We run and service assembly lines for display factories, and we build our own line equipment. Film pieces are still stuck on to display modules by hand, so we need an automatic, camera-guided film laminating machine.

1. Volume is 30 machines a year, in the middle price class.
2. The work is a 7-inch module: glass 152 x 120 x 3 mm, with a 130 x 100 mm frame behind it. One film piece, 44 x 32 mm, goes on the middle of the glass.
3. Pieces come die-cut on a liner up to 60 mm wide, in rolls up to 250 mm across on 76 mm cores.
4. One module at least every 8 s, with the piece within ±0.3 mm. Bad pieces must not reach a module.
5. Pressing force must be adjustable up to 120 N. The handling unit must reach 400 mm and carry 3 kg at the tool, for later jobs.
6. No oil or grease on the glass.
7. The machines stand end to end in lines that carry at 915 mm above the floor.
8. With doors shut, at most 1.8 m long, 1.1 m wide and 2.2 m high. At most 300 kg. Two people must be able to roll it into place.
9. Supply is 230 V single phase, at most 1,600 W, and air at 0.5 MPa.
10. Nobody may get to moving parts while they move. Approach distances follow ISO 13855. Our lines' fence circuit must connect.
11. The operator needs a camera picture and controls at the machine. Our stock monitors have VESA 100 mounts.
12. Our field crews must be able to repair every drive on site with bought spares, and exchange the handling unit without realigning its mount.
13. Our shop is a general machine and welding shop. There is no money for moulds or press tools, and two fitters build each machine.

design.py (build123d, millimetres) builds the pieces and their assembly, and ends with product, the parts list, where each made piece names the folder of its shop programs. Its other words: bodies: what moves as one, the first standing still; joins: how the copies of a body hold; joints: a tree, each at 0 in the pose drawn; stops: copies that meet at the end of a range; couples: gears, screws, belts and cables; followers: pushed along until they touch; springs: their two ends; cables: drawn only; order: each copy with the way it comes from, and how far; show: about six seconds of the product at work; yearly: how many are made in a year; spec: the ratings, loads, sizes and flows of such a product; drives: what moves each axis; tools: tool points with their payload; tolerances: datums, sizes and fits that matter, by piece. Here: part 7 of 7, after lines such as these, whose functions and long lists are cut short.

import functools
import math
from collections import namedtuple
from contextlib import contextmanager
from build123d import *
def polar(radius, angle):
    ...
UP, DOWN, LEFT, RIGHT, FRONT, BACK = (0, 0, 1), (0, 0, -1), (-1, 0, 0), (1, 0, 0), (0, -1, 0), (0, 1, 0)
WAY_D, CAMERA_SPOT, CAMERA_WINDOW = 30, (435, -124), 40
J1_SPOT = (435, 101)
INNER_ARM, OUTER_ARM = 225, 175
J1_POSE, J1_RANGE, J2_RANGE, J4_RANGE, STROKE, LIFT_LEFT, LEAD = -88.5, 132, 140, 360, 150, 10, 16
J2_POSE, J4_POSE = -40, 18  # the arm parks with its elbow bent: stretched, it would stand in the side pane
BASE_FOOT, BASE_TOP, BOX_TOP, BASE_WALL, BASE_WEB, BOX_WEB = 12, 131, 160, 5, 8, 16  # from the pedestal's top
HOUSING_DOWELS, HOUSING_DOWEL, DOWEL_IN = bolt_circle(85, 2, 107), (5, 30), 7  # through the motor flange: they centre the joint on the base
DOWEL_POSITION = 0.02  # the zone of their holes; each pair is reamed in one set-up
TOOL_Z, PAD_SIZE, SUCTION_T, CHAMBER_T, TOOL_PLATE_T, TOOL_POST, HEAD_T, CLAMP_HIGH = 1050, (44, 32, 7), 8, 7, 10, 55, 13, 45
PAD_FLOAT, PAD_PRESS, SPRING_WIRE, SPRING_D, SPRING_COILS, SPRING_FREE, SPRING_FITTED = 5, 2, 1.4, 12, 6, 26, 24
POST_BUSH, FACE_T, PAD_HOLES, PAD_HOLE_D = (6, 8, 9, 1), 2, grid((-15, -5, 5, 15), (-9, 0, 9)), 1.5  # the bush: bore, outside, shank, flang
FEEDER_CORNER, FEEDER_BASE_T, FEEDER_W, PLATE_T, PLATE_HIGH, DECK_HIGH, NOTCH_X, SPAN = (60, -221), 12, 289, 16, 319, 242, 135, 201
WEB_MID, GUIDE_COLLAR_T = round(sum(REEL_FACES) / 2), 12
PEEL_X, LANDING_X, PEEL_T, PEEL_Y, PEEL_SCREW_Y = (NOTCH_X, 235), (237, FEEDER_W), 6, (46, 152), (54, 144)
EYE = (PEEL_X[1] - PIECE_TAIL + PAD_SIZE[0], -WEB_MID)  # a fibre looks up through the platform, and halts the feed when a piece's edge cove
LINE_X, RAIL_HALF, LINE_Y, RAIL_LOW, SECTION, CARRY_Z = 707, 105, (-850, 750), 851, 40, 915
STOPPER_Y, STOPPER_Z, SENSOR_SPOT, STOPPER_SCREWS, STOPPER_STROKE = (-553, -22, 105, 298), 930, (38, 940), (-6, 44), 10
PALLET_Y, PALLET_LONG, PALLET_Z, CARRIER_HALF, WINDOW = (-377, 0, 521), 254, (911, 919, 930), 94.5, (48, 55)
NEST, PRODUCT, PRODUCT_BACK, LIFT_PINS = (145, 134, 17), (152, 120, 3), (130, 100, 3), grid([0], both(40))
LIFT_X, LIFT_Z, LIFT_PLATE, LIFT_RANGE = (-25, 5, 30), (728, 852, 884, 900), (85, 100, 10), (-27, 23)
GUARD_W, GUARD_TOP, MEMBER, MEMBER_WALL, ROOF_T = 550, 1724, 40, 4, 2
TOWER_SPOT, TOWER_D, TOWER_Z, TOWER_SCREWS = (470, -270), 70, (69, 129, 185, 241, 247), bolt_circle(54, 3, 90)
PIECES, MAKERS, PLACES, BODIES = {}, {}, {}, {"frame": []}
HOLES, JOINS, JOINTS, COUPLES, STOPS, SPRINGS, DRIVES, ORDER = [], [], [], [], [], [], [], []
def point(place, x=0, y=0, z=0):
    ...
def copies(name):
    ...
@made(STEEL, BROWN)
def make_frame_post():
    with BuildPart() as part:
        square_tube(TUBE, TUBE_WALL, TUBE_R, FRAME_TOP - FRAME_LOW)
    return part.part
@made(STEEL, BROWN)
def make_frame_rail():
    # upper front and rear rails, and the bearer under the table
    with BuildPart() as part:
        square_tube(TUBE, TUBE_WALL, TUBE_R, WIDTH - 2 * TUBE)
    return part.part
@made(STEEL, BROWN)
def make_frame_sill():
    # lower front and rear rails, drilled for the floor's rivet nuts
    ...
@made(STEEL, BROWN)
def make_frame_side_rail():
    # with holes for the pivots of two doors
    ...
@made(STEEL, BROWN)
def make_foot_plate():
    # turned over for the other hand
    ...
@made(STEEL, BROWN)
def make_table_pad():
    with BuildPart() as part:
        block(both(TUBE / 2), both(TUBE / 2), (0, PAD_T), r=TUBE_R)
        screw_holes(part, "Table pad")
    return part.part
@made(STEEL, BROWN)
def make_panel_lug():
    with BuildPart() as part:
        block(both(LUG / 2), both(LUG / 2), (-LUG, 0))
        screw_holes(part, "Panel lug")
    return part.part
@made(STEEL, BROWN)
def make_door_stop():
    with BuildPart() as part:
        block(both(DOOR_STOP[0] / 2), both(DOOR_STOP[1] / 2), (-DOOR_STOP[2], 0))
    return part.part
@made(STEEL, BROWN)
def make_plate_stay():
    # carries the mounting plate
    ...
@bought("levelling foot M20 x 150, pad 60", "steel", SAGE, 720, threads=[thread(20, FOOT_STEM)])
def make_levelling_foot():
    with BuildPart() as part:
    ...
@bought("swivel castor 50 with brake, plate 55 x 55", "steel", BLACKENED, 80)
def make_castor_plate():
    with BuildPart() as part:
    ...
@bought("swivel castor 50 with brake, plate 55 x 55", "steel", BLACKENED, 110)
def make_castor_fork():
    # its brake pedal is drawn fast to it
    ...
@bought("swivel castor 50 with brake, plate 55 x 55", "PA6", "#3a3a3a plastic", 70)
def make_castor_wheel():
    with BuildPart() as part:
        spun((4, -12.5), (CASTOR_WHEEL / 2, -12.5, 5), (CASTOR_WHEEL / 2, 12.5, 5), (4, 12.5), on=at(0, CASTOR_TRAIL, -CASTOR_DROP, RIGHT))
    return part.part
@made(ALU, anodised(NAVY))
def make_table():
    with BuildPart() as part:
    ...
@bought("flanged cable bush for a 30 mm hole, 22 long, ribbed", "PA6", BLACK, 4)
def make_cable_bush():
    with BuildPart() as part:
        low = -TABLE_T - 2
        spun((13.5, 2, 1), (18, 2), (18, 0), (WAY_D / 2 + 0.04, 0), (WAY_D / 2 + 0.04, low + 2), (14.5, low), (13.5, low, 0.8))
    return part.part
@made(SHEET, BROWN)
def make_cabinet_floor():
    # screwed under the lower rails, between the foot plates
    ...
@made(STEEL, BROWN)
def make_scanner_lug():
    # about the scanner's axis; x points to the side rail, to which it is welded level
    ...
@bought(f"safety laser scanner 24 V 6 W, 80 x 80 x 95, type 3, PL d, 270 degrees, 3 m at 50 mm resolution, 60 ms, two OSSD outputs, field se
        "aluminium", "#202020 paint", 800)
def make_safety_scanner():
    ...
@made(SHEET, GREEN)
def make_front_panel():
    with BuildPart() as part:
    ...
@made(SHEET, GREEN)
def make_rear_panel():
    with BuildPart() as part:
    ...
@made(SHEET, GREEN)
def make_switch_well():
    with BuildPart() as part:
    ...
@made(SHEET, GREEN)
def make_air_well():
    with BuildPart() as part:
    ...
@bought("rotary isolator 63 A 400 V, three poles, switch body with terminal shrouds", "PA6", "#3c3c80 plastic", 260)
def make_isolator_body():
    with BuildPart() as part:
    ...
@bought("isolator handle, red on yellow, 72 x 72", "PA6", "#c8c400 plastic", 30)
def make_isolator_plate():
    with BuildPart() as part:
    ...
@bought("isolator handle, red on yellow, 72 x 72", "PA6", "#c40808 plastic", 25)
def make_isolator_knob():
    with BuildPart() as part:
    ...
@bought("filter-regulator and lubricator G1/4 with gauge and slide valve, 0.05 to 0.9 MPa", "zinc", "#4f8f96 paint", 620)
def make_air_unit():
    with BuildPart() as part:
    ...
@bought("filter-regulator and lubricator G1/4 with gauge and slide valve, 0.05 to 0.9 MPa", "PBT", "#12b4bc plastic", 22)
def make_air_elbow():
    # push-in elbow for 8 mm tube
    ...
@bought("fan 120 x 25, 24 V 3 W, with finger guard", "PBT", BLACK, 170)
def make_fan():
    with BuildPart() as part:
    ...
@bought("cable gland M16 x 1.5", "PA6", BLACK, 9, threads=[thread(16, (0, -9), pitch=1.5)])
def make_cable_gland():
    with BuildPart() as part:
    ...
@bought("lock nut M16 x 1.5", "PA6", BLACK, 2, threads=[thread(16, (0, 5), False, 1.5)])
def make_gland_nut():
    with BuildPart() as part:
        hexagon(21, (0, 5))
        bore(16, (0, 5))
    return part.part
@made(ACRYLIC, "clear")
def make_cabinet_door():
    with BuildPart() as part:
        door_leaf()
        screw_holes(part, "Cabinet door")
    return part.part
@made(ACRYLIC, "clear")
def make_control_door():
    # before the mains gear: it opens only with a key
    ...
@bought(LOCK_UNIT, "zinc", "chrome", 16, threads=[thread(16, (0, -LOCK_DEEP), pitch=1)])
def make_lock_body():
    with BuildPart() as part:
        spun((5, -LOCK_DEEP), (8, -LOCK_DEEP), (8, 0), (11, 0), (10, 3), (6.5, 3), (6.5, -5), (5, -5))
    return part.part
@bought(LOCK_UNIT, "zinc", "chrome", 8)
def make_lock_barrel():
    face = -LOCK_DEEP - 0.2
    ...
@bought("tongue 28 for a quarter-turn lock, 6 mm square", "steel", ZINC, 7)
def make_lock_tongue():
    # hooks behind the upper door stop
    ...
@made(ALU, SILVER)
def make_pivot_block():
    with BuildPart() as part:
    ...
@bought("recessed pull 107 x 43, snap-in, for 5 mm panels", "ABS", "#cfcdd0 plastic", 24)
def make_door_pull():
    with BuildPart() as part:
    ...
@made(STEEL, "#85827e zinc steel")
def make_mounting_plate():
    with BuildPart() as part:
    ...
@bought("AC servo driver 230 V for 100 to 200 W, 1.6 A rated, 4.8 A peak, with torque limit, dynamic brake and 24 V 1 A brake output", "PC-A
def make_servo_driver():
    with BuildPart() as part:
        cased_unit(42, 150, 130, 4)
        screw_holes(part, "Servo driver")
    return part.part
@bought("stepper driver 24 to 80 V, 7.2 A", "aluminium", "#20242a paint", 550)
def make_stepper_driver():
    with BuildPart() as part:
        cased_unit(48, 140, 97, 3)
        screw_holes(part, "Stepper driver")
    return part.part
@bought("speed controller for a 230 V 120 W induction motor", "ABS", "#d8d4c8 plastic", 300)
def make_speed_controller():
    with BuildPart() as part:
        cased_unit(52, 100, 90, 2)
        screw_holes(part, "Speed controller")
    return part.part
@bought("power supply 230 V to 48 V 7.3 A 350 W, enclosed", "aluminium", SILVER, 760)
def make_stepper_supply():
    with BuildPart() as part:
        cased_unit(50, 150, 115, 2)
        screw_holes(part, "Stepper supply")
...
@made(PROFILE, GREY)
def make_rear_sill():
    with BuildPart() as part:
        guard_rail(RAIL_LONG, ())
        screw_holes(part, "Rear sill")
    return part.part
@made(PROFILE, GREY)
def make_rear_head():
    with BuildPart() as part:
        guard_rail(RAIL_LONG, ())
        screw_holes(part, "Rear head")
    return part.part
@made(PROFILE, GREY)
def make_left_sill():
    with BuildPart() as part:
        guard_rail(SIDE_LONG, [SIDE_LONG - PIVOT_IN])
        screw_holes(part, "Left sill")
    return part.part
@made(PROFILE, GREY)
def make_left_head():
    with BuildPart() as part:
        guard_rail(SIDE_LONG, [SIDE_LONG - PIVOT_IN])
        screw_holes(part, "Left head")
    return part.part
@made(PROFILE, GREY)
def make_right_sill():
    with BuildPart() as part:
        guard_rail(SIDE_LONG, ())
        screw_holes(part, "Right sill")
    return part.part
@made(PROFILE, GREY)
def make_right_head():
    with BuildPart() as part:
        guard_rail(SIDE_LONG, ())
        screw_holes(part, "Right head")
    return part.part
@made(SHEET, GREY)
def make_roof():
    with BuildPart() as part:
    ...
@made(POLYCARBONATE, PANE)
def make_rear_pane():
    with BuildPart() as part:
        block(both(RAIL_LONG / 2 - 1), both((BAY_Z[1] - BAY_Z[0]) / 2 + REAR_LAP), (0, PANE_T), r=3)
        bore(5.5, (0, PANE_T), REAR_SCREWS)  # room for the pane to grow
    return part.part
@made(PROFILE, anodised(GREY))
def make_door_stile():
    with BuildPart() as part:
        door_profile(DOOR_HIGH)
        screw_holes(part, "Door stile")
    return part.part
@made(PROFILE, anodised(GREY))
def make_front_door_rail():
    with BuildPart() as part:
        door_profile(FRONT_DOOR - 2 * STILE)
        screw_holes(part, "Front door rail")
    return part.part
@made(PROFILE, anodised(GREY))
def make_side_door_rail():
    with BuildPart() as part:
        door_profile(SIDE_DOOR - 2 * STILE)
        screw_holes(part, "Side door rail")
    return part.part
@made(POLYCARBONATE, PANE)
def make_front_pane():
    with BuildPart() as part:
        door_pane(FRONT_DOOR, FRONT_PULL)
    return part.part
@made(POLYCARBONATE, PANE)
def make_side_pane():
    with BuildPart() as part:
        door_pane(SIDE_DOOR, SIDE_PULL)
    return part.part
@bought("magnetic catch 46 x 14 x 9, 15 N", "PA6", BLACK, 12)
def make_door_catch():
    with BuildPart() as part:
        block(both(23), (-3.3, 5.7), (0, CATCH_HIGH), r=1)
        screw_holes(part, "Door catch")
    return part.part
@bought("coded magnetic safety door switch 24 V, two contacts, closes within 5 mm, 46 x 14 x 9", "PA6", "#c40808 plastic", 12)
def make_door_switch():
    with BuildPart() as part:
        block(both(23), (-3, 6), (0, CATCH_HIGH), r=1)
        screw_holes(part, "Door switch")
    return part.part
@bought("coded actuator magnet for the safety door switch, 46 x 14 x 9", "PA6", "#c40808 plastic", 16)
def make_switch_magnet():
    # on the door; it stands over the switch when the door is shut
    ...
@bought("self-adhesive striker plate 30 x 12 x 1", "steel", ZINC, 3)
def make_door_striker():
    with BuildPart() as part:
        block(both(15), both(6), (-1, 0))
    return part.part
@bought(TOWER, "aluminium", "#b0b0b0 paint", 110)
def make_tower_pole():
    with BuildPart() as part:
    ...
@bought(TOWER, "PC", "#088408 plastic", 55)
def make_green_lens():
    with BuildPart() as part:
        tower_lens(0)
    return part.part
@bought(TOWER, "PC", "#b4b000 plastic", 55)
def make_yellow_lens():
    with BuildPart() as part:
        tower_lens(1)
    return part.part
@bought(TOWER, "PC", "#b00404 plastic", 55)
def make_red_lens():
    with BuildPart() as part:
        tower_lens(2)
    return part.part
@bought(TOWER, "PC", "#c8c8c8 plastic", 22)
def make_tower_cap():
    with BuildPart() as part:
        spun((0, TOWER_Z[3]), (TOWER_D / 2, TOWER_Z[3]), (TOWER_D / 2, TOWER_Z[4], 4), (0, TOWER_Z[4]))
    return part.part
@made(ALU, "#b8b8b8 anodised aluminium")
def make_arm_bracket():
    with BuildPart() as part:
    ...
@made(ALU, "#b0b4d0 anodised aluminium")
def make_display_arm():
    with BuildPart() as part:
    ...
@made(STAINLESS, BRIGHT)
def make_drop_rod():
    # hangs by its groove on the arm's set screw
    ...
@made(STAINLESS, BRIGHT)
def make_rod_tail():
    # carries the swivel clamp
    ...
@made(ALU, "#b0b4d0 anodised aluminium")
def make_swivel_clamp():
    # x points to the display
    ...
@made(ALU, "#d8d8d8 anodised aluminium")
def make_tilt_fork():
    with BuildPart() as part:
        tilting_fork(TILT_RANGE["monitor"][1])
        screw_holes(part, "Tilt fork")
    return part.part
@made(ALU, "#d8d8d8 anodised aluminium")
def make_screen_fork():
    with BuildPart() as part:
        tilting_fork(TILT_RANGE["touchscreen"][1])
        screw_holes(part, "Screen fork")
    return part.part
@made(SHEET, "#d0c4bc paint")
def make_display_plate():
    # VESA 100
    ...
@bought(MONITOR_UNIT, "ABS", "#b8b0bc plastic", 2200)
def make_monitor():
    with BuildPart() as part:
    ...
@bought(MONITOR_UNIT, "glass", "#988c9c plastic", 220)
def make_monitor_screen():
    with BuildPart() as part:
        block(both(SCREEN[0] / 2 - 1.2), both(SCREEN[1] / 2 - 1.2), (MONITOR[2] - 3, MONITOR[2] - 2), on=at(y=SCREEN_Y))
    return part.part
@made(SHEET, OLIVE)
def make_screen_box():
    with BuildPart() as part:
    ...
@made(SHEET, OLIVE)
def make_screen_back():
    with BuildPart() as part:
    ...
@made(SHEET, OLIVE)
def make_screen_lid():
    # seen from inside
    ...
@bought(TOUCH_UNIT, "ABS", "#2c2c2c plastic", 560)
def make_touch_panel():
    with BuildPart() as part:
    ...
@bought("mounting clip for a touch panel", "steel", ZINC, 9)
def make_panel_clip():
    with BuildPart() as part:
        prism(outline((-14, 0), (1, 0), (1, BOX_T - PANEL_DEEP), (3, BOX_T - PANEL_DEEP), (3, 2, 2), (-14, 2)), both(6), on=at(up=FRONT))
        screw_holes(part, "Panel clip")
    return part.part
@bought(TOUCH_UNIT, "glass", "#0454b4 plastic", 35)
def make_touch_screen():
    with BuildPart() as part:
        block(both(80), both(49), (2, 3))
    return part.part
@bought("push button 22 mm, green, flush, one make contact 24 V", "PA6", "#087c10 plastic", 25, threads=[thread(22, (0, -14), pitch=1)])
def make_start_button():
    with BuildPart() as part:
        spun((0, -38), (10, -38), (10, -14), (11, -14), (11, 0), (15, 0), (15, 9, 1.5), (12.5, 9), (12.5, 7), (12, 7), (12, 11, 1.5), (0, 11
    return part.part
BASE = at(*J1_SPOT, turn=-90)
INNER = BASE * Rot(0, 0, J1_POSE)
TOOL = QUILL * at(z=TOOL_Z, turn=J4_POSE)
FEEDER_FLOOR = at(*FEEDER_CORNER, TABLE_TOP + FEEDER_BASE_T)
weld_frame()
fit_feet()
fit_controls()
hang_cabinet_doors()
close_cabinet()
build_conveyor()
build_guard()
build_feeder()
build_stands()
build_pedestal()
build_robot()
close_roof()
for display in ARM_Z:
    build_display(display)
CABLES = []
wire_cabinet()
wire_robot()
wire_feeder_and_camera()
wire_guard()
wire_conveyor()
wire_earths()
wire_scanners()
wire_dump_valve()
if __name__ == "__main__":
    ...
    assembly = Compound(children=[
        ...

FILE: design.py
        *copies("Earth stud"),  # Earth stud
        *copies("Isolator plate"),  # Isolator plate
        *copies("Isolator knob"),  # Isolator knob
        *copies("Isolator body"),  # Isolator body
        *copies("Cap screw M3x20"),  # Cap screw M3x20
        *copies("Air unit"),  # Air unit
        *copies("Air elbow"),  # Air elbow
        *copies("Rear panel"),  # Rear panel
        *copies("Fan"),  # Fan
        *copies("Button screw M4x30"),  # Button screw M4x30
        *copies("Nut M4"),  # Nut M4
        *copies("Cable gland"),  # Cable gland
        *copies("Gland nut"),  # Gland nut
        *copies("Button screw M4x10"),  # Button screw M4x10
        *copies("Table"),  # Table
        *copies("Cable bush"),  # Cable bush
        *copies("Cap screw M5x8"),  # Cap screw M5x8
        *copies("Cap screw M6x16"),  # Cap screw M6x16
        *copies("Lift foot"),  # Lift foot
        *copies("Lift upright"),  # Lift upright
        *copies("Lift cylinder"),  # Lift cylinder
        *copies("Lift table"),  # Lift table
        *copies("Cylinder switch"),  # Cylinder switch
        *copies("Set screw M2.5x4"),  # Set screw M2.5x4
        *copies("Lift plate"),  # Lift plate
        *copies("Locating pin"),  # Locating pin
        *copies("Diamond pin"),  # Diamond pin
        *copies("Port elbow"),  # Port elbow
        *copies("Support foot"),  # Support foot
        *copies("Support upright"),  # Support upright
        *copies("Support beam"),  # Support beam
        *copies("Support block"),  # Support block
        *copies("Cap screw M5x16"),  # Cap screw M5x16
        *copies("Ball rail"),  # Ball rail
        *copies("Slot nut"),  # Slot nut
        *copies("Conveyor leg"),  # Conveyor leg
        *copies("Leg foot plate"),  # Leg foot plate
        *copies("Cap screw M8x20"),  # Cap screw M8x20
        *copies("Leg head plate"),  # Leg head plate
        *copies("Leg block"),  # Leg block
        *copies("Conveyor foot"),  # Conveyor foot
        *copies("Nut M16"),  # Nut M16
        *copies("Belt rail"),  # Belt rail
        *copies("Ball strip"),  # Ball strip
        *copies("Ball unit"),  # Ball unit
        *copies("Belt bed"),  # Belt bed
        *copies("Compression sleeve"),  # Compression sleeve
        *copies("Cap screw M6x20"),  # Cap screw M6x20
        *copies("End block"),  # End block
        *copies("Cap screw M6x25"),  # Cap screw M6x25
        *copies("End pulley"),  # End pulley
        *copies("Bearing sleeve"),  # Bearing sleeve
        *copies("Bearing 6903 outer ring"),  # Bearing 6903 outer ring
        *copies("Bearing 6903 inner ring"),  # Bearing 6903 inner ring
        *copies("Bearing spacer"),  # Bearing spacer
        *copies("End axle"),  # End axle
        *copies("Axle spacer"),  # Axle spacer
        *copies("Bearing nut"),  # Bearing nut
        *copies("Drive plate"),  # Drive plate
        *copies("Drive hanger"),  # Drive hanger
        *copies("Snub axle"),  # Snub axle
        *copies("Snub roller"),  # Snub roller
        *copies("Bearing 6800 outer ring"),  # Bearing 6800 outer ring
        *copies("Bearing 6800 inner ring"),  # Bearing 6800 inner ring
        *copies("Snub nip guard"),  # Snub nip guard
        *copies("Cap screw M3x30"),  # Cap screw M3x30
        *copies("Gear motor"),  # Gear motor
        *copies("Gear flange"),  # Gear flange
        *copies("Gear shaft"),  # Gear shaft
        *copies("Drive spacer"),  # Drive spacer
        *copies("Button screw M5x12"),  # Button screw M5x12
        *copies("Drive drum"),  # Drive drum
        *copies("Set screw M6x12"),  # Set screw M6x12
        *copies("Drum nip guard"),  # Drum nip guard
        *copies("Button screw M5x30"),  # Button screw M5x30
        *copies("Conveyor belt"),  # Conveyor belt
        *copies("Pallet base"),  # Pallet base
        *copies("Pallet carrier"),  # Pallet carrier
        *copies("Pallet dog"),  # Pallet dog
        *copies("Cap screw M3x12"),  # Cap screw M3x12
        *copies("Product plate"),  # Product plate
        *copies("Nest pin"),  # Nest pin
        *copies("Display panel"),  # Display panel
        *copies("Display backlight"),  # Display backlight
        *copies("Stopper bracket"),  # Stopper bracket
        *copies("Stopper cylinder"),  # Stopper cylinder
        *copies("Stopper rod"),  # Stopper rod
        *copies("Cap screw M4x60"),  # Cap screw M4x60
        *copies("Pallet sensor"),  # Pallet sensor
        *copies("Button bracket"),  # Button bracket
        *copies("Stop box"),  # Stop box
        *copies("Stop button"),  # Stop button
        *copies("Cap screw M4x30"),  # Cap screw M4x30
        *copies("Display post"),  # Display post
        *copies("Front sill"),  # Front sill
        *copies("Front head"),  # Front head
        *copies("Guard post"),  # Guard post
        *copies("Left sill"),  # Left sill
        *copies("Left head"),  # Left head
        *copies("Rear sill"),  # Rear sill
        *copies("Rear head"),  # Rear head
        *copies("Right sill"),  # Right sill
        *copies("Right head"),  # Right head
        *copies("Cable saddle"),  # Cable saddle
        *copies("Button screw M3x12"),  # Button screw M3x12
        *copies("Door washer"),  # Door washer
        *copies("Door switch"),  # Door switch
        *copies("Button screw M3x20"),  # Button screw M3x20
        *copies("Door catch"),  # Door catch
        *copies("Door stile"),  # Door stile
        *copies("Front door rail"),  # Front door rail
        *copies("Front pane"),  # Front pane
        *copies("Cap screw M6x35"),  # Cap screw M6x35
        *copies("Door striker"),  # Door striker
        *copies("Switch magnet"),  # Switch magnet
        *copies("Door pin"),  # Door pin
        *copies("Side door rail"),  # Side door rail
        *copies("Side pane"),  # Side pane
        *copies("Rear pane"),  # Rear pane
        *copies("Feeder base"),  # Feeder base
        *copies("Feeder plate"),  # Feeder plate
        *copies("Feeder gusset"),  # Feeder gusset
        *copies("Cap screw M5x20"),  # Cap screw M5x20
        *copies("Stepper motor"),  # Stepper motor
        *copies("Stepper shaft"),  # Stepper shaft
        *copies("Cap screw M6x30"),  # Cap screw M6x30
        *copies("Nut M6"),  # Nut M6
        *copies("Cross bar"),  # Cross bar
        *copies("Drag rod"),  # Drag rod
        *copies("Guide rod"),  # Guide rod
        *copies("Rod bush"),  # Rod bush
        *copies("Guide collar"),  # Guide collar
        *copies("Set screw M4x10"),  # Set screw M4x10
        *copies("Idler roller"),  # Idler roller
        *copies("Rod cap"),  # Rod cap
        *copies("Pinch roller"),  # Pinch roller
        *copies("Pinch axle"),  # Pinch axle
        *copies("Pinch shim"),  # Pinch shim
        *copies("Pinch arm"),  # Pinch arm
        *copies("Thumb screw"),  # Thumb screw
        *copies("Set screw M5x6"),  # Set screw M5x6
        *copies("Bearing 6001 outer ring"),  # Bearing 6001 outer ring
        *copies("Bearing 6001 inner ring"),  # Bearing 6001 inner ring
        *copies("Feed shaft"),  # Feed shaft
        *copies("Feed sleeve"),  # Feed sleeve
        *copies("Outer plate"),  # Outer plate
        *copies("Peel blade"),  # Peel blade
        *copies("Landing platform"),  # Landing platform
        *copies("Fibre sensor"),  # Fibre sensor
        *copies("Fibre amplifier"),  # Fibre amplifier
        *copies("Cap screw M3x25"),  # Cap screw M3x25
        *copies("Bearing block"),  # Bearing block
        *copies("Cap screw M4x16"),  # Cap screw M4x16
        *copies("Bearing 698 outer ring"),  # Bearing 698 outer ring
        *copies("Bearing 698 inner ring"),  # Bearing 698 inner ring
        *copies("Jack shaft"),  # Jack shaft
        *copies("Bearing 6900 outer ring"),  # Bearing 6900 outer ring
        *copies("Bearing 6900 inner ring"),  # Bearing 6900 inner ring
        *copies("Take up shaft"),  # Take up shaft
        *copies("Liner clip"),  # Liner clip
        *copies("Feed pulley"),  # Feed pulley
        *copies("Set screw M4x4"),  # Set screw M4x4
        *copies("Jack pulley"),  # Jack pulley
        *copies("Stepper pulley"),  # Stepper pulley
        *copies("Feed belt"),  # Feed belt
        *copies("Driving pulley"),  # Driving pulley
        *copies("Driven pulley"),  # Driven pulley
        *copies("Round belt"),  # Round belt
        *copies("Belt guard post"),  # Belt guard post
        *copies("Cap screw M4x20"),  # Cap screw M4x20
        *copies("Belt guard wall"),  # Belt guard wall
        *copies("Belt guard face"),  # Belt guard face
        *copies("Sensor rod"),  # Sensor rod
        *copies("Drag arm"),  # Drag arm
        *copies("Drag leaf"),  # Drag leaf
        *copies("Fibre holder"),  # Fibre holder
        *copies("Reel post"),  # Reel post
        *copies("Reel shaft"),  # Reel shaft
        *copies("Reel brake"),  # Reel brake
        *copies("Cap screw M4x25"),  # Cap screw M4x25
        *copies("Reel hub"),  # Reel hub
        *copies("Core plunger"),  # Core plunger
        *copies("Reel flange"),  # Reel flange
        *copies("Stand foot"),  # Stand foot
        *copies("Camera post"),  # Camera post
        *copies("Light plate"),  # Light plate
        *copies("Cap screw M4x12"),  # Cap screw M4x12
        *copies("Ring light"),  # Ring light
        *copies("Camera"),  # Camera
        *copies("Lens"),  # Lens
        *copies("Camera mount"),  # Camera mount
        *copies("Camera slider"),  # Camera slider
        *copies("Cap screw M3x14"),  # Cap screw M3x14
        *copies("Reject post"),  # Reject post
        *copies("Reject plate"),  # Reject plate
        *copies("Pedestal foot"),  # Pedestal foot
        *copies("Pedestal upright"),  # Pedestal upright
        *copies("Cap screw M8x25"),  # Cap screw M8x25
        *copies("Pedestal web"),  # Pedestal web
        *copies("Cap screw M10x35"),  # Cap screw M10x35
        *copies("Pedestal top"),  # Pedestal top
        *copies("Dowel"),  # Dowel
        *copies("Diamond dowel"),  # Diamond dowel
        *copies("Robot base"),  # Robot base
        *copies("Housing dowel"),  # Housing dowel
        *copies("J1 motor flange"),  # J1 motor flange
        *copies("Sealing ring 53"),  # Sealing ring 53
        *copies("J1 motor"),  # J1 motor
        *copies("J1 rotor"),  # J1 rotor
        *copies("J1 wave generator"),  # J1 wave generator
        *copies("Shaft washer"),  # Shaft washer
        *copies("Sealing ring 73"),  # Sealing ring 73
        *copies("J1 housing"),  # J1 housing
        *copies("J1 circular spline"),  # J1 circular spline
        *copies("Cap screw M4x40"),  # Cap screw M4x40
        *copies("J1 hub"),  # J1 hub
        *copies("J1 bearing outer ring"),  # J1 bearing outer ring
        *copies("J1 bearing inner ring"),  # J1 bearing inner ring
        *copies("J1 flexspline"),  # J1 flexspline
        *copies("J1 boss ring"),  # J1 boss ring
        *copies("Cap screw M4x18"),  # Cap screw M4x18
        *copies("Connector plate"),  # Connector plate
        *copies("Socket plate"),  # Socket plate
        *copies("Power socket"),  # Power socket
        *copies("Encoder socket"),  # Encoder socket
        *copies("Lock nut M20"),  # Lock nut M20
        *copies("Air union"),  # Air union
        *copies("Lock nut M12"),  # Lock nut M12
        *copies("Signal socket"),  # Signal socket
        *copies("Button screw M3x8"),  # Button screw M3x8
        *copies("Base lid"),  # Base lid
        *copies("Conduit fitting"),  # Conduit fitting
        *copies("Lock nut M32"),  # Lock nut M32
        *copies("Board hanger"),  # Board hanger
        *copies("Backup board"),  # Backup board
        *copies("Stop sleeve"),  # Stop sleeve
        *copies("Button screw M8x40"),  # Button screw M8x40
        *copies("Inner arm"),  # Inner arm
        *copies("Outer arm"),  # Outer arm
        *copies("Stop dog"),  # Stop dog
        *copies("J2 circular spline"),  # J2 circular spline
        *copies("J2 hub"),  # J2 hub
        *copies("J2 bearing outer ring"),  # J2 bearing outer ring
        *copies("J2 bearing inner ring"),  # J2 bearing inner ring
        *copies("J2 flexspline"),  # J2 flexspline
        *copies("J2 boss ring"),  # J2 boss ring
        *copies("Sealing ring 60"),  # Sealing ring 60
        *copies("J2 motor flange"),  # J2 motor flange
        *copies("J2 motor"),  # J2 motor
        *copies("J2 rotor"),  # J2 rotor
        *copies("J2 wave generator"),  # J2 wave generator
        *copies("Cap screw M4x35"),  # Cap screw M4x35
        *copies("Spline nut ring"),  # Spline nut ring
        *copies("Spline nut"),  # Spline nut
        *copies("Roll pulley"),  # Roll pulley
        *copies("Countershaft"),  # Countershaft
        *copies("Counter pulley"),  # Counter pulley
        *copies("Set screw M3x4"),  # Set screw M3x4
        *copies("Counter pinion"),  # Counter pinion
        *copies("Bearing 686 outer ring"),  # Bearing 686 outer ring
        *copies("Bearing 686 inner ring"),  # Bearing 686 inner ring
        *copies("Tensioner post"),  # Tensioner post
        *copies("Tensioner roller"),  # Tensioner roller
        *copies("Button screw M4x8"),  # Button screw M4x8
        *copies("Second roll belt"),  # Second roll belt
        *copies("First roll belt"),  # First roll belt
        *copies("Deck post"),  # Deck post
        *copies("Motor deck"),  # Motor deck
        *copies("Roll motor plate"),  # Roll motor plate
        *copies("J4 motor"),  # J4 motor
        *copies("J4 rotor"),  # J4 rotor
        *copies("Cap screw M4x10"),  # Cap screw M4x10
        *copies("Roll motor pulley"),  # Roll motor pulley
        *copies("Ball nut ring"),  # Ball nut ring
        *copies("Ball nut"),  # Ball nut
        *copies("Lift pulley"),  # Lift pulley
        *copies("Stop ring"),  # Stop ring
        *copies("Motor post"),  # Motor post
        *copies("Lift motor plate"),  # Lift motor plate
        *copies("J3 motor"),  # J3 motor
        *copies("J3 rotor"),  # J3 rotor
        *copies("Lift motor pulley"),  # Lift motor pulley
        *copies("Lift belt"),  # Lift belt
        *copies("Cap screw M4x45"),  # Cap screw M4x45
        *copies("Quill"),  # Quill
        *copies("Robot cover"),  # Robot cover
        *copies("Cover insert"),  # Cover insert
        *copies("User plate"),  # User plate
        *copies("Brake button"),  # Brake button
        *copies("Conduit elbow"),  # Conduit elbow
        *copies("Stop collar"),  # Stop collar
        *copies("Stop buffer"),  # Stop buffer
        *copies("Shoulder cap"),  # Shoulder cap
        *copies("Elbow cap"),  # Elbow cap
        *copies("Tool plate"),  # Tool plate
        *copies("Tool post"),  # Tool post
        *copies("Pad spring"),  # Pad spring
        *copies("Tool head"),  # Tool head
        *copies("Post bush"),  # Post bush
        *copies("Post washer"),  # Post washer
        *copies("Chamber plate"),  # Chamber plate
        *copies("Vacuum fitting"),  # Vacuum fitting
        *copies("Suction plate"),  # Suction plate
        *copies("Suction face"),  # Suction face
        *copies("Tool clamp"),  # Tool clamp
        *copies("Set screw M6x6"),  # Set screw M6x6
        *copies("Power plug"),  # Power plug
        *copies("Encoder plug"),  # Encoder plug
        *copies("Roof"),  # Roof
        *copies("Clinch nut M4"),  # Clinch nut M4
        *copies("Tower pole"),  # Tower pole
        *copies("Green lens"),  # Green lens
        *copies("Yellow lens"),  # Yellow lens
        *copies("Red lens"),  # Red lens
        *copies("Tower cap"),  # Tower cap
        *copies("Rivet nut M6"),  # Rivet nut M6
        *copies("Arm bracket"),  # Arm bracket
        *copies("Display arm"),  # Display arm
        *copies("Nut M8"),  # Nut M8
        *copies("Drop rod"),  # Drop rod
        *copies("Swivel clamp"),  # Swivel clamp
        *copies("Rod tail"),  # Rod tail
        *copies("Cap screw M5x40"),  # Cap screw M5x40
        *copies("Tilt fork"),  # Tilt fork
        *copies("Display plate"),  # Display plate

        *copies("Monitor"),  # Monitor
        *copies("Monitor screen"),  # Monitor screen
        *copies("Cap screw M6x45"),  # Cap screw M6x45
        *copies("Screen fork"),  # Screen fork
        *copies("Screen back"),  # Screen back
        *copies("Grommet 16x1.5"),  # Grommet 16x1.5
        *copies("Screen box"),  # Screen box
        *copies("Screen lid"),  # Screen lid
        *copies("Touch panel"),  # Touch panel
        *copies("Touch screen"),  # Touch screen
        *copies("Panel clip"),  # Panel clip
        *copies("Start button"),  # Start button
        *copies("Button nut"),  # Button nut
    ])


def reach(x, y, turn=0):
    """J1, J2 and J4 that bring the quill over a point, with the pad turned that far from lying across the web."""
    dx, dy = x - J1_SPOT[0], y - J1_SPOT[1]
    elbow = math.acos((dx ** 2 + dy ** 2 - INNER_ARM ** 2 - OUTER_ARM ** 2) / (2 * INNER_ARM * OUTER_ARM))
    shoulder = math.atan2(dx, -dy) + math.atan2(OUTER_ARM * math.sin(elbow), INNER_ARM + OUTER_ARM * math.cos(elbow))
    return {"J1": round(math.degrees(shoulder) - J1_POSE, 1), "J2": round(-math.degrees(elbow) - J2_POSE, 1), "J4": round(math.degrees(elbow - shoulder) + turn - J4_POSE, 1)}


def move(seconds, values):
    return {"move": values, "seconds": seconds}


PICK, LENGTHWISE = point(FEEDER_FLOOR, EYE[0] - PAD_SIZE[0] / 2, -WEB_MID, DECK_HIGH + PEEL_T), 90
PLACE_Z = LIFT_Z[3] + LIFT_PLATE[2] + LIFT_RANGE[1] + NEST[2] + PRODUCT[2]
FOLDED, FILM_T = 215, 0.3  # the quill's distance from J1 while it passes the reel; the piece that is laid on
SHOW = [
    move(1.0, {**reach(*point(INNER, FOLDED)[:2], -90), "J3": LIFT_LEFT, "feed": 140, **{f"stopper {k}": STOPPER_STROKE for k in (2, 3, 4)}}),
    move(0.6, {**reach(*point(BASE, *polar(FOLDED, -30))[:2], LENGTHWISE), "lift": LIFT_RANGE[1]}),
    move(0.3, reach(*PICK[:2], LENGTHWISE)),
    move(0.4, {"J3": PICK[2] + FILM_T - TOOL_Z}),
    move(0.4, {"J3": 0}),
    move(0.5, reach(*CAMERA_SPOT, LENGTHWISE)),
    move(0.3, reach(*CAMERA_SPOT, LENGTHWISE + 5)),
    move(0.8, reach(LINE_X, PALLET_Y[1], 90)),
    move(0.4, {"J3": PLACE_Z + FILM_T - TOOL_Z}),
    move(0.2, {"J3": PLACE_Z + FILM_T - TOOL_Z - PAD_PRESS, "pad": PAD_PRESS}),
    move(0.1, {"J3": PLACE_Z + FILM_T - TOOL_Z, "pad": 0}),
    move(0.3, {"J3": 0}),
    move(0.4, {"lift": LIFT_RANGE[0], "stopper 2": 0, "stopper 3": 0}),
    move(1.2, {**reach(*PICK[:2], LENGTHWISE), "conveyor": 240, "feed": 280}),
]

product = {
    "name": "Automatic CCD film laminating machine",
    "yearly": 30,

    "pieces": {name: PIECES[name] for name in PLACES},
    "bodies": BODIES,
    "joins": JOINS,
    "joints": JOINTS,  # what is set with a tool (collars, reel hubs, drag arm, pinch, camera slider, belt tension) is listed as fixed
    "stops": STOPS,
    "springs": SPRINGS,
    "couples": COUPLES,
    "followers": [{"joint": "product", "between": ["Product plate-1", "Lift plate-1"], "toward": -1}],
    "order": ORDER,
    "tolerances": {name: {"features": [{"at": [*spot, z], "size": "H7", "position": DOWEL_POSITION} for spot in HOUSING_DOWELS]}
                   for name, z in (("Robot base", BASE_TOP - DOWEL_IN / 2), ("J1 motor flange", DOWEL_IN / 2), ("J1 housing", DOWEL_IN / 2))},
    "drives": DRIVES,
    "tools": [{"on": "Suction face-1", "at": point(TOOL), "payload_kg": 3}],
    # 230 V, 16 A: rear gland, isolator, C16 breaker, mains filter. Earth: from the isolator to the stud on the mounting plate,
    #   by the rail to the earth terminals, and from there to the frame, both panels, the table, the robot's base and the conveyor's drive.
    #   Through two contactors in series: four servo drivers (4.8 A peak each), the 48 V supply, the conveyor's speed controller (120 W).
    #   All mains links are 1.5 mm2, behind the two locked doors. Each driver's torque limit is set to the peak that "drives" gives its joint.
    # 48 V, 7.3 A, stepper supply: stepper driver (7.2 A), 7 mm cable to the feed motor (6 A).
    # 24 V, 8.3 A, control supply, ahead of the contactors: PLC, safety relays, scanners, contactor coils, vision computer, light controller, valves, fans, brakes of J3 and J4,
    #   monitor, touch panel, camera, tower and sensors.
    # J1 to J4: from each servo driver a motor lead and an encoder lead, gathered into two cables that plug into the robot's base; those of
    #   J2 to J4 go on in the conduit. The brake lead brings 0 V, the driver's brake output and a steady 24 V to the button on the cover,
    #   which changes the brakes of J3 and J4 over to the steady 24 V, so that they release after a stop too. Its three cores run in the power cable,
    #   and leave it in the cabinet for J3's driver and the terminal block.
    # 3.6 V, lithium AA cell behind a diode and 100 ohms on the backup board: a twin lead to each encoder. Changed with the power on.
    # Both stop buttons, the three door switches and terminals for the line's fence, in series on two channels: safety relay, which drops both
    #   contactors (all drives) and the dump valve, and resets only through their mirror contacts. Without mains the drivers short their motors.
    #   Each contactor's coil, and the dump valve's, has its 24 V by a lead of its own from this relay.
    # Two safety scanners, back to back, watch the floor all round: a 5 mm cable brings each its 24 V and takes its two outputs to a safety relay
    #   of its own. These relays' contacts lie in series with the first one's, so a foot in the field drops both contactors and the dump valve.
    #   They close through the mirror contacts once the field has been clear for 2 s; the cycle goes on only if start was pressed in the 15 s before.
    # PLC inputs: two fibres, four pallet sensors, ten cylinder switches, air pressure, vacuum; start buttons by way of the touch panel's cable;
    #   the signal contacts of the scanners' relays by way of the terminal block.
    # PLC outputs: servo bus, step and direction, conveyor run, five valves, dump valve, ejector, tower. Camera and monitor: vision computer.
    # Air, 0.5 MPa: rear gland, air unit, valve island, four stoppers and the lift. From ahead of the lubricator: ejector, suction plate.
    "cables": CABLES,
    "show": SHOW,
    "spec": {
        "grams": 240000,
        "size": [None, LINE_Y[1] - LINE_Y[0], GUARD_TOP + ROOF_T + TOWER_Z[4]],
        "volts": 230,
        "watts": 1600,
        "loads": [{"on": "Suction plate-1", "newtons": 120, "way": UP}],  # pressing a piece on
        "flows": [{"of": "air", "bar": 0.6, "in": point(TOOL, 5, 0, FACE_T + 1), "out": point(TOOL, z=PAD_SIZE[2] + SUCTION_T + CHAMBER_T + 10), "bore": 0.8}],  # a vacuum of 0.6 bar, not a pressure
        "mates": [["Display plate-1", "VESA 100"]],
    },
}
